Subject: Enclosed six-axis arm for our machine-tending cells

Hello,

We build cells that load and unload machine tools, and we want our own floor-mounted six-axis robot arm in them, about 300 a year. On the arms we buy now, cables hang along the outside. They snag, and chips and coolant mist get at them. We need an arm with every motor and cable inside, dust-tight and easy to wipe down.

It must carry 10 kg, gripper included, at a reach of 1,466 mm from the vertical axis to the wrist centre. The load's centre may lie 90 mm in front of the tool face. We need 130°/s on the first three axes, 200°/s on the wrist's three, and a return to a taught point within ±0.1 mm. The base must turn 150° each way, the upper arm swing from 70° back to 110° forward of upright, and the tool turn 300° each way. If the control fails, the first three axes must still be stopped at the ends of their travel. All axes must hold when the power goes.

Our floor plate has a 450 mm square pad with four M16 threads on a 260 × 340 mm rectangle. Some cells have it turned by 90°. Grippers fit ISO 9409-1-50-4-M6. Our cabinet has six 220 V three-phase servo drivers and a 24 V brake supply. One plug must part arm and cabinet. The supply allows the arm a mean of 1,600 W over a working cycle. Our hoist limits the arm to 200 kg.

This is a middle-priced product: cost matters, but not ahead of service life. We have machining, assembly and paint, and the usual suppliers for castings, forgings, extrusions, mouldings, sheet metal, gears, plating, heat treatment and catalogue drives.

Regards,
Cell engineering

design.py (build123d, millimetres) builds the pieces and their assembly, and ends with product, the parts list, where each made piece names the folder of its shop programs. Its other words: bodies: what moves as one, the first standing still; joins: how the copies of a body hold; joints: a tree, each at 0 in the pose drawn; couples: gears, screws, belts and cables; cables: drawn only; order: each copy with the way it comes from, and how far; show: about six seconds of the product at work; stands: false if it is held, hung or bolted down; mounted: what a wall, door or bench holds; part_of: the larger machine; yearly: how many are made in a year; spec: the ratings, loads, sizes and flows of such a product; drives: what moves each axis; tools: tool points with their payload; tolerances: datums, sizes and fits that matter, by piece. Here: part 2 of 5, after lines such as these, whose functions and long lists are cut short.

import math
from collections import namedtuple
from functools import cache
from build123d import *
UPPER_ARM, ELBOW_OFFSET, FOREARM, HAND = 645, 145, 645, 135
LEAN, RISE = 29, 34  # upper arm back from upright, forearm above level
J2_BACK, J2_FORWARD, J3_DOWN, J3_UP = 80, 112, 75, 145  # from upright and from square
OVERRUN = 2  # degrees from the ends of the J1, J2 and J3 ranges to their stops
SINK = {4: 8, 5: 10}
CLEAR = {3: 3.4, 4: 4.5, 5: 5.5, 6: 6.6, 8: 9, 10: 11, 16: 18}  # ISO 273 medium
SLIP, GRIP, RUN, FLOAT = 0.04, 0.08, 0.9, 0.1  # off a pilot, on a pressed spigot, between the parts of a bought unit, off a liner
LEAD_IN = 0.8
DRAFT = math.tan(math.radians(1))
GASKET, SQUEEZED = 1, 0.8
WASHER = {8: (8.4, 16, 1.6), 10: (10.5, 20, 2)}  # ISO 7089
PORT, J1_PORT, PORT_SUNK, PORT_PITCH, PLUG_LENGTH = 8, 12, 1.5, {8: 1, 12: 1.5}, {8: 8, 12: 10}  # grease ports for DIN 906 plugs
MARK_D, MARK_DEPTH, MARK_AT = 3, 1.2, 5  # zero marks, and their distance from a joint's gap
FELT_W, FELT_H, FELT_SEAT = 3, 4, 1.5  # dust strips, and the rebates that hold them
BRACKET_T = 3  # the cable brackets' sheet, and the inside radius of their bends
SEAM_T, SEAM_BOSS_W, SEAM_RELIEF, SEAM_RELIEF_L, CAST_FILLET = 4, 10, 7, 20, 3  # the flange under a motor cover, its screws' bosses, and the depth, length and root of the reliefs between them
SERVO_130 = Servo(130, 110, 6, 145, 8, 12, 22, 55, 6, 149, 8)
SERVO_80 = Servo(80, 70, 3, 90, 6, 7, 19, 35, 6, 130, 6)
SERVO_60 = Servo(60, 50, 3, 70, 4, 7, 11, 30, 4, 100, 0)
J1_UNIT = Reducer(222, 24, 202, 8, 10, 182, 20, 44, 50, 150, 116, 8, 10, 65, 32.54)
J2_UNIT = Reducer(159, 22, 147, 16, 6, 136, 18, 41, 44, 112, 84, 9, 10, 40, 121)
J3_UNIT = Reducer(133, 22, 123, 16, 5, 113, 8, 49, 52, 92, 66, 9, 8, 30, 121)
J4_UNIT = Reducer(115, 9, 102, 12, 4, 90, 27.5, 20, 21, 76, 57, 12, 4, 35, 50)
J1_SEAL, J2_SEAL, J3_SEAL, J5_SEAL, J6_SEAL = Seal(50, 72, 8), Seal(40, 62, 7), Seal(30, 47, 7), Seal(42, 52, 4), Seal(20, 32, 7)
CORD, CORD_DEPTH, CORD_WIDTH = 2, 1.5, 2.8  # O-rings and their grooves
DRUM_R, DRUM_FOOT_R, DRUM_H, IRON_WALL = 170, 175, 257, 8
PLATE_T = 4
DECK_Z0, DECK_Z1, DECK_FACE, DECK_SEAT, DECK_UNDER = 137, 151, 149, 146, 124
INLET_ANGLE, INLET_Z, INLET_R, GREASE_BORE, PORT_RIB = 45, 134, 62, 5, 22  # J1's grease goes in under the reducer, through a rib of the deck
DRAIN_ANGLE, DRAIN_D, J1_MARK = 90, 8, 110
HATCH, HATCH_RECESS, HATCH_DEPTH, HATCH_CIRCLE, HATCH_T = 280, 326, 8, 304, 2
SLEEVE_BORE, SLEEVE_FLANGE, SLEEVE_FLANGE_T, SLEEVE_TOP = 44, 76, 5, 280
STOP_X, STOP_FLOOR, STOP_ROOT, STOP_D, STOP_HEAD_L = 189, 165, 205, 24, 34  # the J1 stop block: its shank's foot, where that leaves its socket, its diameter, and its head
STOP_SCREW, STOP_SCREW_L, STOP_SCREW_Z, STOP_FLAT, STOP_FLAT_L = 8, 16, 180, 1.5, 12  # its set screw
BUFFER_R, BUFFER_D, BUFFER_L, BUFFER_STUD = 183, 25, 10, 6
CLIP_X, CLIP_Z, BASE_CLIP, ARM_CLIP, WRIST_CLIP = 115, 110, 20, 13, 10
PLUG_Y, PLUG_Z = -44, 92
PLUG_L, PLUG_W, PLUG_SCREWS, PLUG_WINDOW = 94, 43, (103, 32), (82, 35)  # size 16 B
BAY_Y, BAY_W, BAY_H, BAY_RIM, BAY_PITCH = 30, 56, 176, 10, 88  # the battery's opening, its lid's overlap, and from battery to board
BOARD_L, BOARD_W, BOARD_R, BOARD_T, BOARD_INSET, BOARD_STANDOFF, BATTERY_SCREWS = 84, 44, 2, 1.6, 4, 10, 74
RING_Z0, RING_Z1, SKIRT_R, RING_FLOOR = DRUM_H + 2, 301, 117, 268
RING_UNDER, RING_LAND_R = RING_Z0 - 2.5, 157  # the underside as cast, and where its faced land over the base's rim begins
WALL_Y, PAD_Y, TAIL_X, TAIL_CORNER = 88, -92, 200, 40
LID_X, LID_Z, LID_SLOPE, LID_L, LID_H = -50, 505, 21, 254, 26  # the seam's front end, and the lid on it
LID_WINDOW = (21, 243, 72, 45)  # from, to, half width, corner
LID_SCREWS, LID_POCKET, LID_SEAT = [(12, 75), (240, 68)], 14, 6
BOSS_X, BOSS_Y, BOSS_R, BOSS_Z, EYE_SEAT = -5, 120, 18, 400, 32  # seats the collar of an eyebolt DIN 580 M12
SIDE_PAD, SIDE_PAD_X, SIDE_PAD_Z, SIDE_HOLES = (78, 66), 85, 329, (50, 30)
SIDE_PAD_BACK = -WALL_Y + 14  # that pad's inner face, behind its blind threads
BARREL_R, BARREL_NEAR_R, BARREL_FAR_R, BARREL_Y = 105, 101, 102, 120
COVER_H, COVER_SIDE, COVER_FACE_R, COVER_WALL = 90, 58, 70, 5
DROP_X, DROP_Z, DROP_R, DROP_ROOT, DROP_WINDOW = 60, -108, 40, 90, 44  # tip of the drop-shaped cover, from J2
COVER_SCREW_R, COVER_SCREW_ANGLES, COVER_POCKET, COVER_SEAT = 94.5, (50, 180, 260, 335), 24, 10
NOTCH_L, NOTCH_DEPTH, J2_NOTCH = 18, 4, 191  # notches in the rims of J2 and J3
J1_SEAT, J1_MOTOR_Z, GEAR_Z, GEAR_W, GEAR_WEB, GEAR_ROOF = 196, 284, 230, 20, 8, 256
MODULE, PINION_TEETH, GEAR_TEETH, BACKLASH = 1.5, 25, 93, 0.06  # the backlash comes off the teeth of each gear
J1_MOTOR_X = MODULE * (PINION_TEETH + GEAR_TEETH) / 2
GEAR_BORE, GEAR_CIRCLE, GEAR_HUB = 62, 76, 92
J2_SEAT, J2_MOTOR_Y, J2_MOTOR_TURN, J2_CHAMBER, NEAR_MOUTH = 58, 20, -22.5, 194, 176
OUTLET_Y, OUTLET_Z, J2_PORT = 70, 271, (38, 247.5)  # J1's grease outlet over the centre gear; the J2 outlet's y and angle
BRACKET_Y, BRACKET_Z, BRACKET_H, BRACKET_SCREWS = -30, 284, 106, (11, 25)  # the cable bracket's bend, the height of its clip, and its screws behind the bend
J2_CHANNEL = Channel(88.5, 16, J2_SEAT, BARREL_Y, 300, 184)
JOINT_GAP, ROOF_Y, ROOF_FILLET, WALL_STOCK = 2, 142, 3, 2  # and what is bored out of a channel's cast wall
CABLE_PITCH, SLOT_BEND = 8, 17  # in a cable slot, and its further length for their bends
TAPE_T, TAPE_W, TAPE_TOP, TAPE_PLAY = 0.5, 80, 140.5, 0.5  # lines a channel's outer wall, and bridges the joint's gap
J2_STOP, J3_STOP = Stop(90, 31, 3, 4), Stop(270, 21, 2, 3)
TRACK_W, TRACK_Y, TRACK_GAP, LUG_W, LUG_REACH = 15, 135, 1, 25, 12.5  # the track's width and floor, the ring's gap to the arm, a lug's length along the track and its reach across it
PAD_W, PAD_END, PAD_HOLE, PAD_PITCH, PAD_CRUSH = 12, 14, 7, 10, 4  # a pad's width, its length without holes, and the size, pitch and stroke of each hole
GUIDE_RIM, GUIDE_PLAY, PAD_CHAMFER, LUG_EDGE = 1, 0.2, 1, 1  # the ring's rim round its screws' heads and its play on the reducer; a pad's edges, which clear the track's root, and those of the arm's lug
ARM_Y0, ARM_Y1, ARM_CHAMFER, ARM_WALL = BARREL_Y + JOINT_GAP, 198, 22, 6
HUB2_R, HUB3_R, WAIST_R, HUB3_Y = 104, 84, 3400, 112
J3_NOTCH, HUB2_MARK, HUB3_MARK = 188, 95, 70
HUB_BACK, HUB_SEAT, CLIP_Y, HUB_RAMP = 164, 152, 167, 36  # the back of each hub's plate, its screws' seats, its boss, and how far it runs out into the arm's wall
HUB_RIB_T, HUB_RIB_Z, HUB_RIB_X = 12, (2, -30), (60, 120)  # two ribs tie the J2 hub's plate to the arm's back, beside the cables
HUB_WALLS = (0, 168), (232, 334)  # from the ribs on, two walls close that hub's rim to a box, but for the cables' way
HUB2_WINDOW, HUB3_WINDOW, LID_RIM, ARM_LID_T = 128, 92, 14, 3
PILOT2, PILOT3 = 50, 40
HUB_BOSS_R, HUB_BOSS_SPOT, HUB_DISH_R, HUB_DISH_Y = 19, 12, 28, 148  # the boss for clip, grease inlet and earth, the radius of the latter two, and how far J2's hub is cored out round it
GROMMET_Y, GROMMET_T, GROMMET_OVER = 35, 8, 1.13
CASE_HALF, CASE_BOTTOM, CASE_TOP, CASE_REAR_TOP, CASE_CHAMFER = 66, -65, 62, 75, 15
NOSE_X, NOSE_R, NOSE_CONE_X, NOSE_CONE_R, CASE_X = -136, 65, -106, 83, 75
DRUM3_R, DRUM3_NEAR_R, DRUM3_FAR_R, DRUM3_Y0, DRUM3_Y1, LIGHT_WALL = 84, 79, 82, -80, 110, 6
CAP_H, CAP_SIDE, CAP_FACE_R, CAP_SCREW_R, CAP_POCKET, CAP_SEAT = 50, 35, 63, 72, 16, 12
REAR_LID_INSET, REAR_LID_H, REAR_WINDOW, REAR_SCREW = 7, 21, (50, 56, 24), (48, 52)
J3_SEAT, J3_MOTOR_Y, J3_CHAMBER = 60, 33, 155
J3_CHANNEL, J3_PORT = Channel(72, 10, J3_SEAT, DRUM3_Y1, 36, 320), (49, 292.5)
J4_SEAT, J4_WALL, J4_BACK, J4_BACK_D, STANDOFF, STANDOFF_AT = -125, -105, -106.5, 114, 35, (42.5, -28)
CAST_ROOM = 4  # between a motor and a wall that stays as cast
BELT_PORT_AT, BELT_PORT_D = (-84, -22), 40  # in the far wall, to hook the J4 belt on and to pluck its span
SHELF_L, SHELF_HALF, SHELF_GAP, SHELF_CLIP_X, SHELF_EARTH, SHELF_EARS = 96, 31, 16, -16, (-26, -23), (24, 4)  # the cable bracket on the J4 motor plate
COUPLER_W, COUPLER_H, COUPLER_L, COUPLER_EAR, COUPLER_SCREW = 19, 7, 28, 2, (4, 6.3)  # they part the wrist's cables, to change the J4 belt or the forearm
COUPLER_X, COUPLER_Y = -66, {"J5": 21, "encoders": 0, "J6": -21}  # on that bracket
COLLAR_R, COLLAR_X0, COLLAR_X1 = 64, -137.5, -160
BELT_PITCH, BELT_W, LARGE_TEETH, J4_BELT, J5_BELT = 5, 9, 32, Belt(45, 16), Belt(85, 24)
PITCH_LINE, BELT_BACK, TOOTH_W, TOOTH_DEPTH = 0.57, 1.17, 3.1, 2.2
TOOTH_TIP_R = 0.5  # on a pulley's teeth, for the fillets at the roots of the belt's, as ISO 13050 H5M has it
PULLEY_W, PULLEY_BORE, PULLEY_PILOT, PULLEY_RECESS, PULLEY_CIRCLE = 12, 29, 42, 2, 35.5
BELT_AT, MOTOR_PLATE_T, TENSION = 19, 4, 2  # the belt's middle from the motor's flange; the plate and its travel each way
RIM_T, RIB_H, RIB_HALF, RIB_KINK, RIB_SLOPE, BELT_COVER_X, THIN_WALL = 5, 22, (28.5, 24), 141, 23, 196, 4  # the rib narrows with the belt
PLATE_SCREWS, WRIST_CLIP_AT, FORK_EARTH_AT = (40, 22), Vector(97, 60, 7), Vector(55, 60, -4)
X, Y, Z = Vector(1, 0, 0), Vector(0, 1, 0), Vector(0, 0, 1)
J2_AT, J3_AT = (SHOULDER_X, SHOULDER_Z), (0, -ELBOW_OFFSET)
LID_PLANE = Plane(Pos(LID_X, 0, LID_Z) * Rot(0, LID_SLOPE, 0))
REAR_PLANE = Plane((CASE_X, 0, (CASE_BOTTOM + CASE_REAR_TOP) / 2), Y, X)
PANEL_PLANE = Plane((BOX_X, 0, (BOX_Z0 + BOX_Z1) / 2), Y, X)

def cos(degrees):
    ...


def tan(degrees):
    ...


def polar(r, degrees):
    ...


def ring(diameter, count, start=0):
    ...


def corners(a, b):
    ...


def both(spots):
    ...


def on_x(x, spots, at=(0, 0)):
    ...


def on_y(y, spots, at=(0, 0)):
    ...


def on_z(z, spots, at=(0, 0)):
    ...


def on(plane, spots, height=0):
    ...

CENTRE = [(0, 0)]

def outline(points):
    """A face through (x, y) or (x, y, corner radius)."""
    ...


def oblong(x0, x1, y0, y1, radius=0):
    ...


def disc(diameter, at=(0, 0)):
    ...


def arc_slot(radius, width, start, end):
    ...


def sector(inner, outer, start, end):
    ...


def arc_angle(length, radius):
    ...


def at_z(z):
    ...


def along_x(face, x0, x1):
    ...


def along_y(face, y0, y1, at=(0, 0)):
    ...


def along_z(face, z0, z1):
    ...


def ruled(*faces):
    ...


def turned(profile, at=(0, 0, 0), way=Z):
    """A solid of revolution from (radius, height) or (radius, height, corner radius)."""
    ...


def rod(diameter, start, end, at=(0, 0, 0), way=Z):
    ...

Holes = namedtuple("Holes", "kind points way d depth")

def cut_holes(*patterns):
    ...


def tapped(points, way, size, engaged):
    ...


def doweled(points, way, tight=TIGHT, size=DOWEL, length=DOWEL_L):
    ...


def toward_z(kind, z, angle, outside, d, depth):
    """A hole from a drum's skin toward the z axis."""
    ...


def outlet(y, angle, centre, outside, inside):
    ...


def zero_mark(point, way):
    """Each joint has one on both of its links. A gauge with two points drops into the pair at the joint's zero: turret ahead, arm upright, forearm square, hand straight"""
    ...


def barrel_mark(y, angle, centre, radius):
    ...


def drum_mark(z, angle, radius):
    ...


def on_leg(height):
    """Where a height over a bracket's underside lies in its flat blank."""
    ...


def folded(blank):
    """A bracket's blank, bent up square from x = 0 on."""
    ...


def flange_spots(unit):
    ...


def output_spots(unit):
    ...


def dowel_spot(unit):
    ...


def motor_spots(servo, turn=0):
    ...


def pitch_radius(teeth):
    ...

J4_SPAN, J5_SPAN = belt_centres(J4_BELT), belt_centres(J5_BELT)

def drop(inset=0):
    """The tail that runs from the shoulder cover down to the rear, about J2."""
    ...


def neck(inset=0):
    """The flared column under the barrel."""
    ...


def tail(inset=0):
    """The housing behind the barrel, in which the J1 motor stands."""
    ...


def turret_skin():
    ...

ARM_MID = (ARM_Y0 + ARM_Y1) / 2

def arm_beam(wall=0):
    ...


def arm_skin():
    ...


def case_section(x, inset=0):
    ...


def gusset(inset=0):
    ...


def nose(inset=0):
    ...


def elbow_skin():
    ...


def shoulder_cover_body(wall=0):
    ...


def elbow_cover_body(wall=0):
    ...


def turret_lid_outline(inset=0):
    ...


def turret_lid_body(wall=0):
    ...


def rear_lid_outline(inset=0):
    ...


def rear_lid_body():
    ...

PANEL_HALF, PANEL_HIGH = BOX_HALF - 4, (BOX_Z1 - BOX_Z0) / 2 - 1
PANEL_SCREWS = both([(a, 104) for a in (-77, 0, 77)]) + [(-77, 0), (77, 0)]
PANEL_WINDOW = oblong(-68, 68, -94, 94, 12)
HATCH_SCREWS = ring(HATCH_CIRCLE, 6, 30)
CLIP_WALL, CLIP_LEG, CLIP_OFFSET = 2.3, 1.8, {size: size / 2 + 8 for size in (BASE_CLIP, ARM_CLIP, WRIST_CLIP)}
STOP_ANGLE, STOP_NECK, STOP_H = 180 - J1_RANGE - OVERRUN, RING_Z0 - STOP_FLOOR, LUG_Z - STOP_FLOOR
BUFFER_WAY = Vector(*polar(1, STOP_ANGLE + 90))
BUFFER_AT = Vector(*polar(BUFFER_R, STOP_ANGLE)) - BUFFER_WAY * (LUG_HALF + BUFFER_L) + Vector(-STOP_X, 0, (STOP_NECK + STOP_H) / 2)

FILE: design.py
STOP_SHANK, STOP_FILLET, STOP_FLAT_Z = (STOP_D - FLOAT) / 2, 0.8, STOP_SCREW_Z - STOP_FLOOR
BUFFER_HOLES = [tapped([Vector(BUFFER_AT.X, side * BUFFER_AT.Y, BUFFER_AT.Z)], Vector(BUFFER_WAY.X, side * BUFFER_WAY.Y), 6, BUFFER_STUD) for side in (1, -1)]


def stop_head():
    flank = [(x, BUFFER_AT.Y + (x - BUFFER_AT.X) * tan(STOP_ANGLE)) for x in (-STOP_HEAD_L / 2, STOP_HEAD_L / 2)]
    return outline([(x, -y, 1) for x, y in flank] + [(x, y, 1) for x, y in flank[::-1]])


def make_j1_stop_block():
    with BuildPart() as block:
        revolve(Plane.XZ * outline([(0, 0), (STOP_SHANK - LEAD_IN, 0), (STOP_SHANK, LEAD_IN), (STOP_SHANK, STOP_NECK, STOP_FILLET), (STOP_SHANK + 2, STOP_NECK), (STOP_SHANK + 2, STOP_H), (0, STOP_H)]), Axis.Z)
        extrude(at_z(STOP_NECK) * stop_head(), STOP_H - STOP_NECK, dir=Z)
        add(along_z(oblong(STOP_D / 2 - STOP_FLAT, STOP_D, -STOP_D, STOP_D), STOP_FLAT_Z - STOP_FLAT_L / 2, STOP_FLAT_Z + STOP_FLAT_L / 2), mode=Mode.SUBTRACT)
        cut_holes(*BUFFER_HOLES)
    return block.part


def make_bottom_cover():
    with BuildPart() as cover:
        with BuildSketch():
            Circle(HATCH_RECESS / 2 - 2)
            with Locations(*HATCH_SCREWS):
                Circle(CLEAR[4] / 2, mode=Mode.SUBTRACT)
        extrude(amount=HATCH_T)
    return cover.part


def gasket(outside, inside, spots, size):
    with BuildPart() as seal:
        with BuildSketch():
            add(outside)
            add(inside, mode=Mode.SUBTRACT)
            with Locations(*spots):
                Circle(CLEAR[size] / 2, mode=Mode.SUBTRACT)
        extrude(amount=GASKET)
    return seal.part


def make_bottom_gasket():
    return gasket(disc(HATCH_RECESS - 4), disc(HATCH + 4), HATCH_SCREWS, 4)


def panel_outline():
    return oblong(-PANEL_HALF, PANEL_HALF, -PANEL_HIGH, PANEL_HIGH, 6)


PLUG_AT = (PLUG_Y, PLUG_Z - PANEL_PLANE.origin.Z)
SOCKET_SCREWS = [(PLUG_AT[0] + a, PLUG_AT[1] + b) for a, b in corners(PLUG_SCREWS[1] / 2, PLUG_SCREWS[0] / 2)]
BOARD_AT, BATTERY_AT = both([(0, BAY_PITCH / 2)])  # on the battery lid
BOARD_HOLES = corners(BOARD_L / 2 - BOARD_INSET, BOARD_W / 2 - BOARD_INSET)
BOARD_POSTS = [(b, BOARD_AT[1] + a) for a, b in BOARD_HOLES]
BATTERY_EARS = [(0, BATTERY_AT[1] + side * BATTERY_SCREWS / 2) for side in (1, -1)]
BAY_SCREWS = [(a * (BAY_W + BAY_RIM) / 2, b * (BAY_H + BAY_RIM) / 2) for a in (1, -1) for b in (1, 0, -1)]
EARTH_AT = (-40, 27)
PANEL_HOLES = [
    Holes("tap through", on_z(PLATE_T, SOCKET_SCREWS + [EARTH_AT]), Z, 4, PLATE_T),
    Holes("tap through", on_z(PLATE_T, BAY_SCREWS, (BAY_Y, 0)), Z, 3, PLATE_T),
]
BATTERY_LID_HOLES = [Holes("tap through", on_z(PLATE_T, BOARD_POSTS + BATTERY_EARS), Z, 3, PLATE_T)]


def bay_outline(rim=0):
    return oblong(-BAY_W / 2 - rim, BAY_W / 2 + rim, -BAY_H / 2 - rim, BAY_H / 2 + rim, 4 + rim / 5)


def make_connector_plate():
    with BuildPart() as plate:
        with BuildSketch():
            add(panel_outline())
            with Locations(*PANEL_SCREWS):
                Circle(CLEAR[5] / 2, mode=Mode.SUBTRACT)
            with Locations(PLUG_AT):
                RectangleRounded(PLUG_WINDOW[1], PLUG_WINDOW[0], 2, mode=Mode.SUBTRACT)
            with Locations((BAY_Y, 0)):
                add(bay_outline(), mode=Mode.SUBTRACT)
        extrude(amount=PLATE_T)
        cut_holes(*PANEL_HOLES)
    return plate.part


def make_battery_lid():  # battery and board come out with it
    with BuildPart() as lid:
        with BuildSketch():
            add(bay_outline(BAY_RIM))
            with Locations(*BAY_SCREWS):
                Circle(CLEAR[3] / 2, mode=Mode.SUBTRACT)
        extrude(amount=PLATE_T)
        cut_holes(*BATTERY_LID_HOLES)
    return lid.part


def make_battery_gasket():
    return gasket(bay_outline(BAY_RIM), bay_outline(), BAY_SCREWS, 3)


def make_connector_gasket():
    return gasket(panel_outline(), PANEL_WINDOW, PANEL_SCREWS, 5)


def make_battery_board():
    with BuildPart() as board:
        with BuildSketch():
            RectangleRounded(BOARD_L, BOARD_W, BOARD_R)
            with Locations(*BOARD_HOLES):
                Circle(1.6, mode=Mode.SUBTRACT)
        extrude(amount=BOARD_T)
    return board.part


SLEEVE_L, SLEEVE_RING = SLEEVE_TOP - DECK_SEAT + SLEEVE_FLANGE_T, SLEEVE_FLANGE - 2 * CORD
SLEEVE_REBATE = [(SLEEVE_FLANGE / 2, SLEEVE_FLANGE_T - CORD_DEPTH), (SLEEVE_FLANGE / 2 - CORD_WIDTH, SLEEVE_FLANGE_T - CORD_DEPTH), (SLEEVE_FLANGE / 2 - CORD_WIDTH, SLEEVE_FLANGE_T - FLOAT)]


def make_j1_cable_sleeve():  # the O-ring in its rebate seals against the carrier and holds the flange down
    inner, outer = SLEEVE_BORE / 2, J1_SEAL.shaft / 2
    with BuildPart() as sleeve:
        with BuildSketch(Plane.XZ):
            Polygon((inner + 1, 0), (SLEEVE_FLANGE / 2, 0), *SLEEVE_REBATE, (outer, SLEEVE_FLANGE_T - FLOAT), (outer, SLEEVE_L - 3), (outer - 1, SLEEVE_L),
                    (inner + 1, SLEEVE_L), (inner, SLEEVE_L - 1), (inner, 1), align=None)
        revolve(axis=Axis.Z)
    return sleeve.part


# ================================================================ turret
J1_MOTOR = (J1_MOTOR_X, 0)
COVER_SCREWS = [polar(COVER_SCREW_R, angle) for angle in COVER_SCREW_ANGLES]
J1_PAD, J1_PAD_CORNER = SERVO_130.square / 2 + 4.5, 32
TURRET_HOLES = [
    Holes("seat", on_z(J1_SEAT, CENTRE), -Z, J1_UNIT.body, J1_UNIT.back + 1),
    Holes("seat", on_z(GEAR_ROOF, CENTRE), -Z, J1_SEAL.bore, J1_SEAL.width),
    tapped(on_z(J1_SEAT, flange_spots(J1_UNIT)), -Z, 10, 16),
    Holes("blind", on_z(GEAR_ROOF, [(0, OUTLET_Y)]), -Z, GREASE_BORE, OUTLET_Z - GEAR_ROOF),
    Holes("seat", on_z(J1_MOTOR_Z, [J1_MOTOR]), Z, SERVO_130.pilot, SERVO_130.pilot_l + 1),
    Holes("seat", on_z(J1_MOTOR_Z - SERVO_130.pilot_l - 1, [J1_MOTOR]), Z, J1_SEAL.bore, J1_SEAL.width),
    tapped(on_z(J1_MOTOR_Z, motor_spots(SERVO_130), J1_MOTOR), Z, 8, 13),
    Holes("sink", on_z(BOSS_Z + 2, both([(BOSS_X, BOSS_Y)])), Z, EYE_SEAT, 3),
    tapped(on_z(BOSS_Z - 1, both([(BOSS_X, BOSS_Y)])), Z, 12, 20),
    Holes("sink", on_y(BARREL_Y, [J2_AT]), Y, J2_CHAMBER, BARREL_Y - J2_SEAT),
    Holes("seat", on_y(J2_SEAT, [J2_AT]), Y, J2_UNIT.body, J2_UNIT.back + 1),
    tapped(on_y(J2_SEAT, flange_spots(J2_UNIT), J2_AT), Y, 6, 14),
    Holes("sink", on_y(J2_MOTOR_Y - 3, [J2_AT]), -Y, 170, 3),
    Holes("seat", on_y(J2_MOTOR_Y, [J2_AT]), -Y, SERVO_130.pilot, SERVO_130.pilot_l + 1),
    Holes("seat", on_y(J2_MOTOR_Y + SERVO_130.pilot_l + 1, [J2_AT]), -Y, J2_SEAL.bore, J2_SEAL.width),
    tapped(on_y(J2_MOTOR_Y, motor_spots(SERVO_130, J2_MOTOR_TURN), J2_AT), -Y, 8, 13),
    tapped(on_y(PAD_Y, COVER_SCREWS, J2_AT), -Y, 5, 10),
    tapped(on_y(PAD_Y, corners(SIDE_HOLES[0] / 2, SIDE_HOLES[1] / 2), (SIDE_PAD_X, SIDE_PAD_Z)), -Y, 6, 8),
    tapped(on(LID_PLANE, both(LID_SCREWS)), LID_PLANE.z_dir, 5, 9.5),
    tapped(on_z(BRACKET_Z, [(0, BRACKET_Y - a) for a in BRACKET_SCREWS]), Z, 5, 9),
]
TURRET_PORTS = [  # the outlets of J1 and J2, each on the other side of its reducer from the inlet
    toward_z("port", OUTLET_Z, 90, DRUM_R, J1_PORT, DRUM_R - OUTLET_Y + 2),
    outlet(*J2_PORT, J2_AT, BARREL_R, J2_UNIT.body / 2 - 8),
]
TURRET_MARKS = [drum_mark(RING_Z0 + MARK_AT, J1_MARK, DRUM_R), barrel_mark(BARREL_Y - MARK_AT, HUB2_MARK + 270, J2_AT, BARREL_FAR_R)]
TOOLING_SINK = (17, 10)
PAD_TOOLING, BARREL_TOOLING = both([(33, 58.5), (58.5, 33), (44, 44), (62.5, 12)]), ring(2 * 80, 8)[:-1]
TURRET_TOOLING = [  # these holes hold the casting on its fixtures
    Holes("drill", on_z(J1_MOTOR_Z + 3, PAD_TOOLING, J1_MOTOR), Z, CLEAR[6], J1_MOTOR_Z + 3 - RING_UNDER + 3),
    Holes("drill", on_y(J2_SEAT + 3, BARREL_TOOLING, J2_AT), Y, CLEAR[6], J2_SEAT - J2_MOTOR_Y + 6),
    Holes("blind", on_z(J1_MOTOR_Z + 3, PAD_TOOLING[:4], J1_MOTOR), Z, *TOOLING_SINK),
    Holes("blind", on_y(J2_SEAT + 3, BARREL_TOOLING, J2_AT), Y, *TOOLING_SINK),
    Holes("blind", on_y(J2_MOTOR_Y - 3, BARREL_TOOLING, J2_AT), -Y, *TOOLING_SINK),
]


def lid_window():
    start, end, half, corner = LID_WINDOW
    return oblong(start, end, -half, half, corner)


def j1_pad():
    return oblong(J1_MOTOR_X - J1_PAD, J1_MOTOR_X + J1_PAD, -J1_PAD, J1_PAD, J1_PAD_CORNER)


def rim_notch(channel, angle):
    """It ends at the dust strip, whose land stays whole."""
    floor = channel_wall(channel) + FELT_W
    return Rot(0, 0, angle) * oblong(floor, floor + 12, -NOTCH_L / 2, NOTCH_L / 2, 3.5)


def channel_wall(channel):
    return channel.r + channel.width / 2 + TAPE_T


def cable_slot(channel, start, width=None):
    """Takes the six leads in a row, and lets their flat plugs through before its grommet goes in."""
    return arc_slot(channel.r, width or channel.width, start, start + arc_angle(5 * CABLE_PITCH + SLOT_BEND, channel.r))


def seam_reliefs(mouth, y, centre, angles):
    """Core a barrel's rim out from behind, between the screws at these angles, so that it freezes with the wall"""
    gap = arc_angle(SEAM_BOSS_W / 2 + SEAM_RELIEF, mouth / 2)
    slots = [arc_slot(mouth / 2, 2 * SEAM_RELIEF, start + gap, end - gap) for start, end in zip(angles, angles[1:])]
    reliefs = [along_y(slot, y + SEAM_T, y + SEAM_T + SEAM_RELIEF_L, centre) for slot in slots]
    return [relief.fillet(CAST_FILLET, relief.edges().group_by(Axis.Y)[0]) for relief in reliefs]


@cache
def turret_room():
    axis, stock = on_y(0, [J2_AT])[0], 3
    with BuildPart() as room:
        add([neck(IRON_WALL), tail(IRON_WALL), turned([(0, RING_FLOOR), (DRUM_R - 9, RING_FLOOR, 5), (DRUM_R - 9, RING_Z1 - 7, 5), (0, RING_Z1 - 6)])])
        add(LID_PLANE * along_z(oblong(-30, 300, -100, 100), -17, 5), mode=Mode.SUBTRACT)
        add([rod(2 * BARREL_R, J2_MOTOR_Y - stock, BARREL_Y, axis, Y), rod(2 * BARREL_R, PAD_Y, PAD_Y + 18, axis, Y)], mode=Mode.SUBTRACT)
        add([along_z(j1_pad(), RING_FLOOR - 1, J1_MOTOR_Z), rod(88, RING_FLOOR - 1, RING_FLOOR + 5),
             along_y(oblong(-36, 36, -26, 26, 8), -WALL_Y, SIDE_PAD_BACK, (SIDE_PAD_X, SIDE_PAD_Z))], mode=Mode.SUBTRACT)
        add([rod(PORT_RIB, OUTLET_Y - 12, DRUM_R, (0, 0, OUTLET_Z), Y), along_z(oblong(-11, 11, BRACKET_Y - BRACKET_SCREWS[1] - 8, BRACKET_Y - 2, 6), RING_FLOOR - 1, BRACKET_Z)], mode=Mode.SUBTRACT)
        add([LID_PLANE * along_z(lid_window(), -22, 1), along_z(j1_pad(), J1_MOTOR_Z, J1_MOTOR_Z + 50)])
        add(turned([(0, PAD_Y - 1), (NEAR_MOUTH / 2, PAD_Y - 1), (NEAR_MOUTH / 2, PAD_Y + 18), (95, PAD_Y + 22), (J2_CHAMBER / 2, J2_MOTOR_Y - stock, 3), (52, J2_MOTOR_Y - stock), (52, J2_MOTOR_Y + 4), (25, J2_MOTOR_Y + 4),
                    (25, J2_SEAT - 16), (65, J2_SEAT - 16), (65, J2_SEAT + stock), (J2_CHAMBER / 2 - WALL_STOCK, J2_SEAT + stock, 3), (J2_CHAMBER / 2 - WALL_STOCK, BARREL_Y + 1), (0, BARREL_Y + 1)], axis, Y))
        add(seam_reliefs(NEAR_MOUTH, PAD_Y, J2_AT, COVER_SCREW_ANGLES[:3]))  # the rim stays whole where the side wall carries it
        add([along_y(cable_slot(J2_CHANNEL, J2_CHANNEL.entry), J2_MOTOR_Y - 8, J2_SEAT + 7, J2_AT), along_y(disc(DROP_WINDOW, (DROP_X, DROP_Z)), PAD_Y - 1, -60, J2_AT)])
        add(turned([(0, J1_SEAT - 1), (88, J1_SEAT - 1), (88, GEAR_ROOF, 4), (28, GEAR_ROOF), (28, J1_MOTOR_Z + 5), (0, J1_MOTOR_Z + 5)]))
        add(turned([(0, J1_SEAT + 17), (28, J1_SEAT + 17, 4), (28, J1_MOTOR_Z - 4), (52, J1_MOTOR_Z - 4), (52, J1_MOTOR_Z + 5), (0, J1_MOTOR_Z + 5)], (*J1_MOTOR, 0)))
    return room.part


def make_turret():
    with BuildPart() as turret:
        add(turret_skin())
        add(turret_room(), mode=Mode.SUBTRACT)
        add(turned([(RING_LAND_R, J1_SEAT), (DRUM_R + 1, J1_SEAT), (DRUM_R + 1, RING_Z0), (RING_LAND_R, RING_Z0)]), mode=Mode.SUBTRACT)
        cut_holes(*TURRET_HOLES, *TURRET_PORTS, *TURRET_TOOLING, *TURRET_MARKS)
        add(along_y(rim_notch(J2_CHANNEL, J2_NOTCH), BARREL_Y - NOTCH_DEPTH, BARREL_Y, J2_AT), mode=Mode.SUBTRACT)
    return turret.part


TURRET_CLIP_AT = Vector(2 * BRACKET_T, CLIP_OFFSET[BASE_CLIP], BRACKET_H)
TURRET_BRACKET_HOLE = Holes("tap through", [TURRET_CLIP_AT], X, 5, BRACKET_T)


def turret_bracket_blank():
    foot, top, wide = -BRACKET_SCREWS[1] - 8, on_leg(BRACKET_H + 10), TURRET_CLIP_AT.Y + 8
    with BuildPart() as blank:
        with BuildSketch():
            add(outline([(foot, -12, 5), (top, -12, 5), (top, wide, 5), (top - 22, wide, 5), (top - 40, 12, 5), (foot, 12, 5)]))
            with Locations(*[(-a, 0) for a in BRACKET_SCREWS]):
                Circle(CLEAR[5] / 2, mode=Mode.SUBTRACT)
        extrude(amount=BRACKET_T)
    return blank.part


def make_turret_bracket():  # its clip takes the twist of J1 off the plugs
    with BuildPart() as bracket:
        add(folded(turret_bracket_blank()))
        cut_holes(TURRET_BRACKET_HOLE)
    return bracket.part


def pocketed(spots, seat, top, pocket, size):
    return [Holes("sink", on_z(top, spots), Z, pocket, top - seat), Holes("drill", on_z(seat, spots), Z, CLEAR[size], seat)]


def posts(spots, diameter, height):
    return [turned([(0, -1), (diameter / 2, -1), (diameter / 2 + 1.5 * DRAFT * height, height), (0, height)], (a, b, 0)) for a, b in spots]


SPOT_FACE = 1.5


def cast_pockets(spots, seat, top, width, centre=(0, 0)):
    """Screw pockets that open away from a centre, with their draft; the seat in each is spot-faced."""
    lean = DRAFT * (top - seat) / 2
    pocket = ruled(*[at_z(z) * oblong(-half, 2 * width, -half, half, half - 0.5) for z, half in ((seat + SPOT_FACE, width / 2 - lean), (top + 1, width / 2 + lean))])
    return [Pos(a, b) * Rot(0, 0, math.degrees(math.atan2(b - centre[1], a - centre[0]))) * pocket for a, b in spots]


SHOULDER_COVER_HOLES = pocketed(COVER_SCREWS, COVER_SEAT, COVER_SEAT + SPOT_FACE, 12, 5)


@cache
def shoulder_cover_room():
    return shoulder_cover_body(COVER_WALL).cut(*posts(COVER_SCREWS, COVER_POCKET + 8, COVER_H))


def make_shoulder_cover():
    with BuildPart() as cover:
        add(shoulder_cover_body())
        add([shoulder_cover_room(), *cast_pockets(COVER_SCREWS, COVER_SEAT, COVER_H, COVER_POCKET)], mode=Mode.SUBTRACT)
        cut_holes(*SHOULDER_COVER_HOLES)
    return cover.part

def make_shoulder_gasket():
    return gasket(disc(2 * BARREL_NEAR_R) + drop(0.5), [disc(NEAR_MOUTH), disc(DROP_WINDOW, (DROP_X, DROP_Z))], COVER_SCREWS, 5)


TURRET_LID_HOLES = pocketed(both(LID_SCREWS), LID_SEAT, LID_SEAT + SPOT_FACE, SINK[5], 5)


@cache
def turret_lid_room():
    start, end, half, corner = LID_WINDOW
    return ruled(at_z(0) * oblong(start - 10, end, -half - 6, half + 6, corner + 10), at_z(LID_H - COVER_WALL) * oblong(start - 7, end - 3, -half - 3, half + 3, corner + 7))


def turret_lid_pockets():
    return cast_pockets(both(LID_SCREWS), LID_SEAT, LID_H, LID_POCKET, (LID_L / 2, 0))


def make_turret_lid():
    with BuildPart() as lid:
        add(turret_lid_body())
        add([turret_lid_room(), *turret_lid_pockets()], mode=Mode.SUBTRACT)
        cut_holes(*TURRET_LID_HOLES)
    return lid.part


def make_turret_gasket():
    return gasket(turret_lid_outline(), lid_window(), both(LID_SCREWS), 5)


def gear_outline(teeth):
    """Involute teeth of 20 degrees, one of them on +x."""
    pitch = MODULE * teeth / 2
    base, tip, root = pitch * cos(20), pitch + MODULE, pitch - 1.25 * MODULE

    def half_angle(r):
        a = math.acos(min(1, base / r))
        return math.degrees((math.pi * MODULE / 2 - BACKLASH) / (2 * pitch) + tan(20) - math.radians(20) - math.tan(a) + a)
    radii, edges = [root + (tip - root) * k / 5 for k in range(6)], []
    for k in range(teeth):
        middle = 360 * k / teeth
        rise, fall = ([Vector(*polar(r, middle + side * half_angle(r))) for r in radii] for side in (-1, 1))
        following = Vector(*polar(root, middle + 360 / teeth - half_angle(root)))
        edges += [Edge.make_spline(rise), Edge.make_line(rise[-1], fall[-1]), Edge.make_spline(fall[::-1]), Edge.make_line(fall[0], following)]
    return Face(Wire(edges))


# The flanks bear 330 MPa at the motor's rated torque and 540 at J1's peak, and endure 700. Run-out and the centre distance take 0.08 of their 0.12 of backlash at worst.
GEAR_HOLES = [Holes("drill", on_z(GEAR_WEB, ring(GEAR_CIRCLE, 6)), Z, CLEAR[6], GEAR_WEB)]
GEAR_RIM, GEAR_ROOT = 120, 0.8


def make_centre_gear():
    with BuildPart() as gear:
        extrude(gear_outline(GEAR_TEETH), GEAR_W, dir=Z)
        with Locations((0, 0, GEAR_W)):
            CounterBoreHole(GEAR_BORE / 2, GEAR_RIM / 2, GEAR_W - GEAR_WEB)
        chamfer(gear.edges().filter_by(GeomType.CIRCLE).group_by(Axis.Z)[0], LEAD_IN)
        fillet(gear.edges().filter_by(GeomType.CIRCLE).filter_by_position(Axis.Z, GEAR_WEB - 1, GEAR_WEB + 1).sort_by(SortBy.RADIUS)[-1], GEAR_ROOT)
        cut_holes(*GEAR_HOLES)
    return gear.part


PINION_Z, PINION_W, PINION_NECK, PINION_HUB_L, KEYWAY = GEAR_Z - 2, GEAR_W + 2.5, 33, 8.5, 2.8
PINION_L = J1_MOTOR_Z - SERVO_130.pilot_l - 0.5 - PINION_Z
END_WASHER_D, END_WASHER_T, END_WASHER_SEAT = 32, 8, 3  # on the pinion's end, and its thickness under the screw's head


def make_j1_pinion():
    with BuildPart() as pinion:
        extrude(gear_outline(PINION_TEETH), PINION_W, dir=Z)
        add([rod(PINION_NECK, PINION_W, PINION_L - PINION_HUB_L), rod(J1_SEAL.shaft, PINION_L - PINION_HUB_L, PINION_L)])
        chamfer(pinion.edges().filter_by(GeomType.CIRCLE).group_by(Axis.Z)[-2].sort_by(SortBy.RADIUS)[-1], 1)
        cut_holes(Holes("seat", on_z(PINION_L, CENTRE), Z, SERVO_130.shaft, PINION_L))
        add(along_z(oblong(0, SERVO_130.shaft / 2 + KEYWAY, -SERVO_130.key / 2, SERVO_130.key / 2), 0, PINION_L), mode=Mode.SUBTRACT)  # DIN 6885
    return pinion.part


# ================================================================ upper arm
HUB2, HUB3 = (0, 0), (UPPER_ARM, 0)
J2_FACE, J3_FACE = J2_SEAT + J2_UNIT.face, J3_SEAT + J3_UNIT.face
LID2_SCREWS, LID3_SCREWS = ring(HUB2_WINDOW + 17, 6, 30), ring(HUB3_WINDOW + 14, 6, 30)


# A hub has its place, its radius and rim, the channel that it closes, its reducer and stop, and the joint's range to each side of its zero.
Hub = namedtuple("Hub", "at r y channel unit stop before after")
HUBS = {"J2": Hub(HUB2, HUB2_R, ARM_Y0, J2_CHANNEL, J2_UNIT, J2_STOP, J2_FORWARD, J2_BACK), "J3": Hub(HUB3, HUB3_R, HUB3_Y, J3_CHANNEL, J3_UNIT, J3_STOP, J3_UP, J3_DOWN)}


def hub_face(hub):
    return hub.channel.floor + hub.unit.face


def track_radius(hub):
    return (hub.unit.body + GUIDE_PLAY - TRACK_W) / 2


def on_track(hub, length):
    return arc_angle(length, track_radius(hub))


def pad_length(hub):
    return PAD_END + hub.stop.holes * PAD_PITCH


def pad_tails(hub):
    """The angles in the arm of the two pads' screws. The ring's lug meets their noses just past each end of the range."""
    reach = OVERRUN + on_track(hub, LUG_W / 2 + pad_length(hub) - PAD_W / 2)
    return hub.stop.lug - 90 - hub.before - reach, hub.stop.lug - 90 + hub.after + reach


def with_lug(hub, side, start, end):
    """The track's inner (-1) or outer (1) wall, with a lug that reaches across it. The lug's flanks are hollow about two angles, to seat the pads' round ends."""
    track, hollow = track_radius(hub), TRACK_W / 2
    wall, tip, middle = track + side * hollow, track + side * (hollow - LUG_REACH), (start + end) / 2
    lean = math.degrees(math.acos((track ** 2 + tip ** 2 - hollow ** 2) / (2 * track * tip)))
    first, last = ([Vector(*polar(wall, angle)), Vector(*polar(track, angle)) + Vector(*polar(hollow, angle + 90 * way)), Vector(*polar(tip, angle + lean * way))] for angle, way in ((start, 1), (end, -1)))
    return Face(Wire([Edge.make_three_point_arc(*first), Edge.make_three_point_arc(first[2], polar(tip, middle), last[2]), Edge.make_three_point_arc(*last[::-1]),
                      Edge.make_three_point_arc(last[0], polar(wall, middle + 180), first[0])]))


def lug_flanks(hub):
    (start, end), back = pad_tails(hub), on_track(hub, (TRACK_W - PAD_W) / 2)
    return end - back, start + 360 + back


def pad_beds(hub):
    """They take the root's radius out of the lug's flanks, where the pads bear."""
    return [Holes("sink", on_y(TRACK_Y - ROOF_FILLET, [polar(track_radius(hub), angle)], hub.at), -Y, TRACK_W - FLOAT, ROOF_FILLET) for angle in lug_flanks(hub)]


def boss_outline(hub):
    """The boss that seats on the reducer's output, with the arm's lug."""
    boss = with_lug(hub, -1, *lug_flanks(hub))
    return boss.fillet_2d(LUG_EDGE, boss.vertices().sort_by_distance((0, 0, 0))[-2:])


def hub_recess(hub):
    """The radii of the channel's roof: at the boss's root, and at the hub's skirt."""
    return track_radius(hub) - TRACK_W / 2 + LUG_REACH, channel_wall(hub.channel) + TAPE_PLAY


ARM_EARTH_AT = Vector(-HUB_BOSS_SPOT, CLIP_Y, 0)
ARM_HOLES = [
    Holes("drill", on_y(J2_FACE, output_spots(J2_UNIT), HUB2), -Y, CLEAR[10], HUB_SEAT - J2_FACE),
    Holes("drill", on_y(J3_FACE, output_spots(J3_UNIT), HUB3), -Y, CLEAR[8], HUB_SEAT - J3_FACE),
    doweled(on_y(J2_FACE, dowel_spot(J2_UNIT), HUB2), -Y),
    doweled(on_y(J3_FACE, dowel_spot(J3_UNIT), HUB3), -Y),
    Holes("sink", on_y(HUB_BACK, output_spots(J2_UNIT), HUB2), Y, WASHER[10][1] + 1, HUB_BACK - HUB_SEAT),
    Holes("sink", on_y(HUB_BACK, output_spots(J3_UNIT), HUB3), Y, WASHER[8][1] + 1, HUB_BACK - HUB_SEAT),
    tapped(on_y(CLIP_Y, [HUB2, HUB3]), Y, 5, 10),
    tapped([ARM_EARTH_AT], Y, 4, 8),
    tapped(on_y(ARM_Y1, LID2_SCREWS, HUB2) + on_y(ARM_Y1, LID3_SCREWS, HUB3), Y, 4, 8.5),
]
PAD_THREADS = [tapped(on_y(TRACK_Y, [polar(track_radius(hub), angle) for angle in pad_tails(hub)], hub.at), -Y, hub.stop.screw, 9) for hub in HUBS.values()]
ARM_PILOTS = [(HUB2, PILOT2 - SLIP, J2_FACE), (HUB3, PILOT3 - SLIP, J3_FACE)]
PILOT_L, J3_NOTCH_AT = 3, J3_NOTCH - 90 + LEAN - RISE
ARM_MARKS = [barrel_mark(hub.y + MARK_AT, angle + side, hub.at, hub.r - 1.5) for hub, angle in zip(HUBS.values(), (HUB2_MARK, HUB3_MARK)) for side in (0, 180)]
ARM_PORTS = [Holes("port", on_y(CLIP_Y, [(0, HUB_BOSS_SPOT)], hub), Y, PORT, CLIP_Y - y + PILOT_L + 1) for hub, _, y in ARM_PILOTS]  # grease inlets of J2 and J3


@cache
def arm_room():
    with BuildPart() as room:
        add(arm_beam(ARM_WALL))
        start, end = HUB_RIB_X
        rib = outline([(start, HUB_BACK - 1), (start, ARM_Y1), (end + HUB_RAMP, ARM_Y1), (end, ARM_MID, 30), (HUB2_R + HUB_RAMP, ARM_Y0)])
        add([along_z(rib, z - HUB_RIB_T / 2, z + HUB_RIB_T / 2) for z in HUB_RIB_Z], mode=Mode.SUBTRACT)
        add([along_y(sector(HUB2_WINDOW / 2 - HUB_RIB_T / 2, HUB2_WINDOW / 2 + HUB_RIB_T / 2, *angles), HUB_BACK - 1, ARM_Y1) for angles in HUB_WALLS], mode=Mode.SUBTRACT)
        for hub, window in zip(HUBS.values(), (HUB2_WINDOW, HUB3_WINDOW)):
            x = hub.at[0]
            plate = [(0, ARM_Y0), (hub.r + HUB_RAMP, ARM_Y0), (hub.r + 2, HUB_BACK, 12), (HUB_BOSS_R + 1, HUB_BACK, 2), (HUB_BOSS_R, CLIP_Y), (0, CLIP_Y)]
            rim = [(0, ARM_Y1), (window / 2 + 30, ARM_Y1), (window / 2 + 16, ARM_Y1 - LID_RIM), (0, ARM_Y1 - LID_RIM)]
            add([turned(plate, (x, 0, 0), Y), turned(rim, (x, 0, 0), Y)], mode=Mode.SUBTRACT)
            add(rod(window, ARM_Y1 - LID_RIM - 2, ARM_Y1 + 1, (x, 0, 0), Y))
        add(turned([(HUB_BOSS_R + 0.5, HUB_DISH_Y, 3), (HUB_DISH_R - 1, HUB_DISH_Y, 3), (HUB_DISH_R, CLIP_Y), (HUB_BOSS_R - 0.5, CLIP_Y)], way=Y))
    return room.part


def make_upper_arm():
    with BuildPart() as arm:
        add(arm_skin())
        add(along_y(boss_outline(HUBS["J2"]), J2_FACE, ARM_Y0))
        for (x, _), diameter, y in ARM_PILOTS:
            add(turned([(0, 0), (diameter / 2, 0), (diameter / 2, PILOT_L - LEAD_IN), (diameter / 2 - LEAD_IN, PILOT_L), (0, PILOT_L)], (x, y, 0), -Y))
        add(arm_room(), mode=Mode.SUBTRACT)
        for hub in HUBS.values():  # the channel's end with the dust strip's rebate, the stop's track, and the cable slot
            (inner, outer), felt, rebate = hub_recess(hub), channel_wall(hub.channel) + FELT_W, hub.y + FELT_SEAT
            add(turned([(inner, hub.y), (felt, hub.y), (felt, rebate), (outer, rebate), (outer, ROOF_Y, ROOF_FILLET), (inner, ROOF_Y, ROOF_FILLET)], (hub.at[0], 0, 0), Y), mode=Mode.SUBTRACT)
            with BuildPart(mode=Mode.SUBTRACT) as track:
                add(along_y((disc(inner + outer) - boss_outline(hub)).faces()[0], hub.y, TRACK_Y, hub.at))
                fillet(track.faces().sort_by(Axis.Y)[-1].inner_wires()[0].edges(), ROOF_FILLET)
            add(along_y(cable_slot(hub.channel, hub.channel.exit), hub.y, HUB_BACK + 1, hub.at), mode=Mode.SUBTRACT)
        cut_holes(*ARM_HOLES, *[bed for hub in HUBS.values() for bed in pad_beds(hub)], *PAD_THREADS, *ARM_PORTS, *ARM_MARKS)
        add(along_y(rim_notch(J3_CHANNEL, J3_NOTCH_AT), HUB3_Y, HUB3_Y + NOTCH_DEPTH, HUB3), mode=Mode.SUBTRACT)
    return arm.part


def pad_outline(hub):
    """Its screw lies at the origin, and its nose toward +y."""
    return Pos(-track_radius(hub), 0) * arc_slot(track_radius(hub), PAD_W, 0, on_track(hub, pad_length(hub) - PAD_W))


def pad_holes(hub):
    spots = [polar(track_radius(hub), on_track(hub, PAD_PITCH * (k + 1) - 1)) for k in range(hub.stop.holes)]
    return [Holes("drill", on_z(hub.stop.pad, CENTRE), Z, CLEAR[hub.stop.screw], hub.stop.pad), Holes("drill", on_z(hub.stop.pad, spots, (-track_radius(hub), 0)), Z, PAD_HOLE, hub.stop.pad)]


def stop_pad(hub):
    with BuildPart() as pad:
        extrude(pad_outline(hub), hub.stop.pad, dir=Z)
        chamfer(pad.edges().filter_by(GeomType.CIRCLE), PAD_CHAMFER)
        cut_holes(*pad_holes(hub))
    return pad.part


def make_j2_stop_pad():
    return stop_pad(HUBS["J2"])


def make_j3_stop_pad():
    return stop_pad(HUBS["J3"])


def guide_foot(hub):
    """The top of the reducer's flange."""
    return hub.channel.floor + hub.unit.flange_t


def guide_sizes(hub):
    """A guide ring's inner and outer radius, and the heights of its lug's underside, its screws' seat and its rim."""
    return track_radius(hub) + TRACK_W / 2, hub.channel.r - hub.channel.width / 2, *[y - guide_foot(hub) for y in (hub_face(hub) + TRACK_GAP, TRACK_Y - TRACK_GAP, ROOF_Y - TRACK_GAP)]


def guide_bore(hub):
    """With the lug on +x."""
    half = on_track(hub, (LUG_W + TRACK_W) / 2)
    return with_lug(hub, 1, -half, half)


def guide_holes(hub):
    seat = guide_sizes(hub)[3]
    return Holes("drill", on_z(seat, flange_spots(hub.unit)), Z, CLEAR[hub.unit.screw], seat)


def guide_ring(hub):
    """The reducer's front centres it, and the reducer's screws pass through it; their friction alone carries more than the pads pass on. Its smooth outside keeps the loops off screws and stop."""
    inner, outer, lug, seat, top = guide_sizes(hub)
    with BuildPart() as guide:
        with BuildSketch(Plane.XZ):
            Polygon((inner + LEAD_IN, 0), (outer - 1, 0), (outer, 1), (outer, top), (outer - GUIDE_RIM, top), (outer - GUIDE_RIM, seat), (inner - LUG_REACH, seat), (inner - LUG_REACH, lug), (inner, lug), (inner, LEAD_IN), align=None)
        revolve(axis=Axis.Z)
        extrude(guide_bore(hub), seat, dir=Z, mode=Mode.SUBTRACT)
        cut_holes(guide_holes(hub))
    return guide.part


def make_j2_guide_ring():
    return guide_ring(HUBS["J2"])


def make_j3_guide_ring():
    return guide_ring(HUBS["J3"])


def slot_angle(axis, name):
    """From the start of a cable slot to a lead."""
    return arc_angle(CABLE_PITCH * list(LOOPS[axis]).index(name), HUBS[axis].channel.r)


def grommet(axis):
    """Fills a cable slot and grips each lead, which is laid in through a slit. There is one at each end of the loops."""
    channel = HUBS[axis].channel
    with BuildPart() as block:
        with BuildSketch():
            add(cable_slot(channel, 0, round(GROMMET_OVER * channel.width, 1)))
            for name in LOOPS[axis]:
                with Locations(Rot(0, 0, slot_angle(axis, name)) * Pos(channel.r, 0)):
                    Circle(CABLE_D[name] / 2, mode=Mode.SUBTRACT)
                    Rectangle(channel.width, 1, align=(Align.MIN, Align.CENTER), mode=Mode.SUBTRACT)
        extrude(amount=GROMMET_T)
    return block.part


def make_j2_grommet():
    return grommet("J2")


def make_j3_grommet():
    return grommet("J3")


LID2_D, LID3_D = 2 * (HUB2_R - ARM_CHAMFER) - 2, 2 * (HUB3_R - ARM_CHAMFER) - 1


def arm_lid(diameter, spots):
    with BuildPart() as lid:
        with BuildSketch():
            Circle(diameter / 2)
            with Locations(*spots):
                Circle(CLEAR[4] / 2, mode=Mode.SUBTRACT)
        extrude(amount=ARM_LID_T)
    return lid.part


def make_large_arm_lid():
    return arm_lid(LID2_D, LID2_SCREWS)


def make_small_arm_lid():
    return arm_lid(LID3_D, LID3_SCREWS)


def make_large_arm_gasket():
    return gasket(disc(LID2_D), disc(HUB2_WINDOW), LID2_SCREWS, 4)


def make_small_arm_gasket():
    return gasket(disc(LID3_D), disc(HUB3_WINDOW), LID3_SCREWS, 4)


# ================================================================ elbow
CAP_SCREW_ANGLES = (0, 90, 180, 270)
CAP_SCREWS, CAP_MOUTH = [polar(CAP_SCREW_R, angle) for angle in CAP_SCREW_ANGLES], 134
REAR_SCREWS, STANDOFF_SPOTS = corners(*REAR_SCREW), [(side * STANDOFF_AT[0], STANDOFF_AT[1]) for side in (1, -1)]
ELBOW_HOLES = [
    Holes("sink", on_y(DRUM3_Y1, [J3_AT]), Y, J3_CHAMBER, DRUM3_Y1 - J3_SEAT),
    Holes("seat", on_y(J3_SEAT, [J3_AT]), Y, J3_UNIT.body, J3_UNIT.back + 1),
    tapped(on_y(J3_SEAT, flange_spots(J3_UNIT), J3_AT), Y, 5, 16),
    Holes("sink", on_y(J3_MOTOR_Y - 2, [J3_AT]), -Y, 112, 2),
    Holes("seat", on_y(J3_MOTOR_Y, [J3_AT]), -Y, SERVO_80.pilot, SERVO_80.pilot_l + 1),
    Holes("seat", on_y(J3_MOTOR_Y + SERVO_80.pilot_l + 1, [J3_AT]), -Y, J3_SEAL.bore, J3_SEAL.width),
    tapped(on_y(J3_MOTOR_Y, motor_spots(SERVO_80), J3_AT), -Y, 6, 9),
    tapped(on_y(DRUM3_Y0, CAP_SCREWS, J3_AT), -Y, 5, 8),
    Holes("sink", on_x(NOSE_X, CENTRE), -X, J4_UNIT.flange + 1, J4_SEAT - NOSE_X),
    Holes("seat", on_x(J4_SEAT, CENTRE), -X, J4_UNIT.body, J4_WALL - J4_SEAT),
    tapped(on_x(J4_SEAT, flange_spots(J4_UNIT)), -X, 4, 7),
    tapped(on(REAR_PLANE, REAR_SCREWS), X, 4, 7.5),
    Holes("drill", on_y(J3_SEAT, [polar(J3_UNIT.circle / 2, angle) for angle in (0, 90, 180)], J3_AT), Y, CLEAR[5], J3_SEAT - J3_MOTOR_Y + 2),  # they hold the casting on its fixture
    Holes("drill", on_x(J4_SEAT, corners(*polar(J4_UNIT.circle / 2, 60))), -X, CLEAR[5], J4_WALL - J4_SEAT),  # likewise
    Holes("sink", on_x(J4_WALL + 3, CENTRE), X, J4_BACK_D, J4_WALL + 3 - J4_BACK),
    Holes("tap through", on_x(J4_SEAT, STANDOFF_SPOTS), -X, 5, J4_BACK - J4_SEAT),
    Holes("sink", on_y(CASE_HALF, [BELT_PORT_AT]), Y, BELT_PORT_D, LIGHT_WALL + 1),
]
ELBOW_PORT = outlet(*J3_PORT, J3_AT, DRUM3_R, J3_UNIT.body / 2 - 8)
ELBOW_MARKS = [barrel_mark(DRUM3_Y1 - MARK_AT, HUB3_MARK + 270, J3_AT, DRUM3_FAR_R), zero_mark((NOSE_X + MARK_AT, NOSE_R - 3, 0), Y)]


def rear_window():
    half, high, corner = REAR_WINDOW
    return oblong(-half, half, -high, high, corner)


@cache
def elbow_room():
    axis, face = on_y(0, [J3_AT])[0], J3_MOTOR_Y - 2
    with BuildPart() as room:
        add(ruled(case_section(J4_WALL, LIGHT_WALL), case_section(CASE_X - 14, LIGHT_WALL)))
        add(nose(LIGHT_WALL), mode=Mode.INTERSECT)
        add(gusset(LIGHT_WALL) & along_x(oblong(-100, 100, -200, 0), J4_WALL, 100))
        add(rod(2 * DRUM3_R, face, DRUM3_Y1, axis, Y), mode=Mode.SUBTRACT)
        add(turned([(0, DRUM3_Y0 - 1), (CAP_MOUTH / 2, DRUM3_Y0 - 1), (CAP_MOUTH / 2, DRUM3_Y0 + 14), (74, DRUM3_Y0 + 19), (J3_CHAMBER / 2 + 0.5, face, 3), (33, face), (33, J3_MOTOR_Y + 2), (19, J3_MOTOR_Y + 2),
                    (19, J3_SEAT - 7), (54, J3_SEAT - 7), (54, J3_SEAT + 3), (J3_CHAMBER / 2 - WALL_STOCK, J3_SEAT + 3, 2), (J3_CHAMBER / 2 - WALL_STOCK, DRUM3_Y1 + 1), (0, DRUM3_Y1 + 1)], axis, Y))
        add(seam_reliefs(CAP_MOUTH, DRUM3_Y0, J3_AT, (*CAP_SCREW_ANGLES, 360)))
        half = SERVO_60.square / 2 + CAST_ROOM
        add(along_x(oblong(0, half, -J4_SPAN - TENSION - half, 0, 3), J4_BACK + STANDOFF - CAST_ROOM, J4_BACK + STANDOFF + MOTOR_PLATE_T + SERVO_60.length + CAST_ROOM))  # beside the J4 motor
        add([along_y(cable_slot(J3_CHANNEL, J3_CHANNEL.entry), face - 8, J3_SEAT + 6, J3_AT), rod(J4_UNIT.body - 6, NOSE_X - 1, J4_WALL + 1, way=X), REAR_PLANE * along_z(rear_window(), -16, 1)])
    return room.part


def make_elbow_housing():
    with BuildPart() as elbow:
        add(elbow_skin())
        add(elbow_room(), mode=Mode.SUBTRACT)
        cut_holes(*ELBOW_HOLES, ELBOW_PORT, *ELBOW_MARKS)
    return elbow.part


ELBOW_COVER_HOLES = pocketed(CAP_SCREWS, CAP_SEAT, CAP_SEAT + SPOT_FACE, SINK[5], 5)


@cache
def elbow_cover_room():
    return elbow_cover_body(THIN_WALL).cut(*posts(CAP_SCREWS, CAP_POCKET + 7, CAP_H))


def make_elbow_cover():
    with BuildPart() as cover:
        add(elbow_cover_body())
        add([elbow_cover_room(), *cast_pockets(CAP_SCREWS, CAP_SEAT, CAP_H, CAP_POCKET)], mode=Mode.SUBTRACT)
        cut_holes(*ELBOW_COVER_HOLES)
    return cover.part


def make_elbow_cover_gasket():
    return gasket(disc(2 * DRUM3_NEAR_R), disc(CAP_MOUTH), CAP_SCREWS, 5)


REAR_LID_SEAT = REAR_LID_H - 4  # the heads lie flush
REAR_LID_HOLES = pocketed(REAR_SCREWS, REAR_LID_SEAT, REAR_LID_H, SINK[4], 4)


@cache
def rear_lid_room():
    half, high, corner = REAR_WINDOW
    return ruled(at_z(0) * oblong(-half - 2, half + 2, -high - 2, high + 2, corner + 10), at_z(REAR_LID_H - THIN_WALL) * oblong(-half, half, -high, high, corner + 8))


def make_elbow_lid():
    with BuildPart() as lid:
        add(rear_lid_body())
        add(rear_lid_room(), mode=Mode.SUBTRACT)
        cut_holes(*REAR_LID_HOLES)
    return lid.part


def make_elbow_gasket():
    return gasket(rear_lid_outline(), rear_window(), REAR_SCREWS, 4)


MOTOR_PLATE_HOLES = [Holes("seat", on_z(MOTOR_PLATE_T, CENTRE), Z, SERVO_60.pilot, MOTOR_PLATE_T), Holes("tap through", on_z(MOTOR_PLATE_T, motor_spots(SERVO_60)), Z, 4, MOTOR_PLATE_T)]
J4_SLOTS = [(J4_SPAN + b, a) for a, b in STANDOFF_SPOTS]
J5_SLOTS = corners(*PLATE_SCREWS)
EAR_HOLES = Holes("tap through", on_z(MOTOR_PLATE_T, both([(J4_SPAN + SHELF_EARS[1], SHELF_EARS[0])])), Z, 4, MOTOR_PLATE_T)


def j4_plate_outline():
    """x runs from the motor to the joint's axis."""
    half, ear, slot, top = SERVO_60.square / 2 + 1, STANDOFF_AT[0] + 6.5, J4_SLOTS[0][0], J4_SPAN + SHELF_EARS[1] + 6
    side = [(-half, half, 6), (slot - 20, half, 6), (slot - 9, ear, 5), (slot + 9, ear, 5), (slot + 9, SHELF_HALF, 2), (top, SHELF_HALF, 4), (top, SHELF_GAP, 4), (slot + 9, SHELF_GAP, 4)]
    return outline(side + [(p[0], -p[1], p[2]) for p in side[::-1]])


def j5_plate_outline():
    return oblong(-PLATE_SCREWS[0] - 8, PLATE_SCREWS[0] + 7, -30.5, 30.5, 6)


def motor_plate(edge, slots, size, *more):
    with BuildPart() as plate:
        with BuildSketch():
            add(edge)
            with Locations(*slots):
                SlotCenterToCenter(2 * TENSION, CLEAR[size], mode=Mode.SUBTRACT)
        extrude(amount=MOTOR_PLATE_T)
        cut_holes(*MOTOR_PLATE_HOLES, *more)
    return plate.part


def make_j4_motor_plate():
    return motor_plate(j4_plate_outline(), J4_SLOTS, 5, EAR_HOLES)


def make_j5_motor_plate():
    return motor_plate(j5_plate_outline(), J5_SLOTS, 4)


SHELF_DROP = WRIST_CLIP / 2 + CLIP_WALL + BRACKET_T  # from J4 to the bracket's underside, so that its clip lies on the axis
SHELF_CLIP, COUPLER_SCREWS = (SHELF_CLIP_X, CLIP_OFFSET[WRIST_CLIP]), [(COUPLER_X + COUPLER_SCREW[0], y + COUPLER_SCREW[1]) for y in COUPLER_Y.values()]
ELBOW_BRACKET_HOLES = [Holes("tap through", on_z(BRACKET_T, spots), Z, size, BRACKET_T) for spots, size in (([SHELF_CLIP], 5), ([SHELF_EARTH], 4), (COUPLER_SCREWS, 3))]


def elbow_bracket_blank():
    screw = on_leg(SHELF_DROP + SHELF_EARS[1])
    side = [(-SHELF_L, SHELF_HALF, 4), (screw + 6, SHELF_HALF, 4), (screw + 6, SHELF_GAP, 4), (-6, SHELF_GAP, 3)]
    with BuildPart() as blank:
        with BuildSketch():
            add(outline([(a, -b, r) for a, b, r in side] + side[::-1]))
            with Locations(*both([(screw, SHELF_EARS[0])])):
                Circle(CLEAR[4] / 2, mode=Mode.SUBTRACT)
        extrude(amount=BRACKET_T)
    return blank.part


def make_elbow_bracket():  # holds the couplers, an earth lug, and the clip that takes the twist of J4 off them
    with BuildPart() as bracket:
        add(folded(elbow_bracket_blank()))
        cut_holes(*ELBOW_BRACKET_HOLES)
    return bracket.part


def toothed(teeth):
    """An HTD pulley's outline, with a groove on +x."""
    r = pitch_radius(teeth) - PITCH_LINE
    groove = oblong(r - TOOTH_DEPTH, r + 3, -TOOTH_W / 2, TOOTH_W / 2, TOOTH_W / 2 - 0.05)
    wheel = disc(2 * r).cut(*[groove.rotate(Axis.Z, 360 * k / teeth) for k in range(teeth)]).faces()[0]
    return wheel.fillet_2d(TOOTH_TIP_R, [corner for corner in wheel.vertices() if Vector(corner).length > r - TOOTH_TIP_R / 2])


PULLEY_HOLES = [Holes("drill", on_z(PULLEY_W, ring(PULLEY_CIRCLE, 6)), Z, CLEAR[3], PULLEY_W)]


def make_driven_pulley():
    with BuildPart() as pulley:
        extrude(toothed(LARGE_TEETH), PULLEY_W, dir=Z)
        Hole(PULLEY_BORE / 2)
        add(turned([(0, 0), (PULLEY_PILOT / 2 + 0.4, 0), (PULLEY_PILOT / 2, 0.4), (PULLEY_PILOT / 2, PULLEY_RECESS), (0, PULLEY_RECESS)]), mode=Mode.SUBTRACT)
        cut_holes(*PULLEY_HOLES)
    return pulley.part


# ================================================================ forearm
COLLAR_L = COLLAR_X0 - COLLAR_X1  # the collar and the tube have z toward the wrist
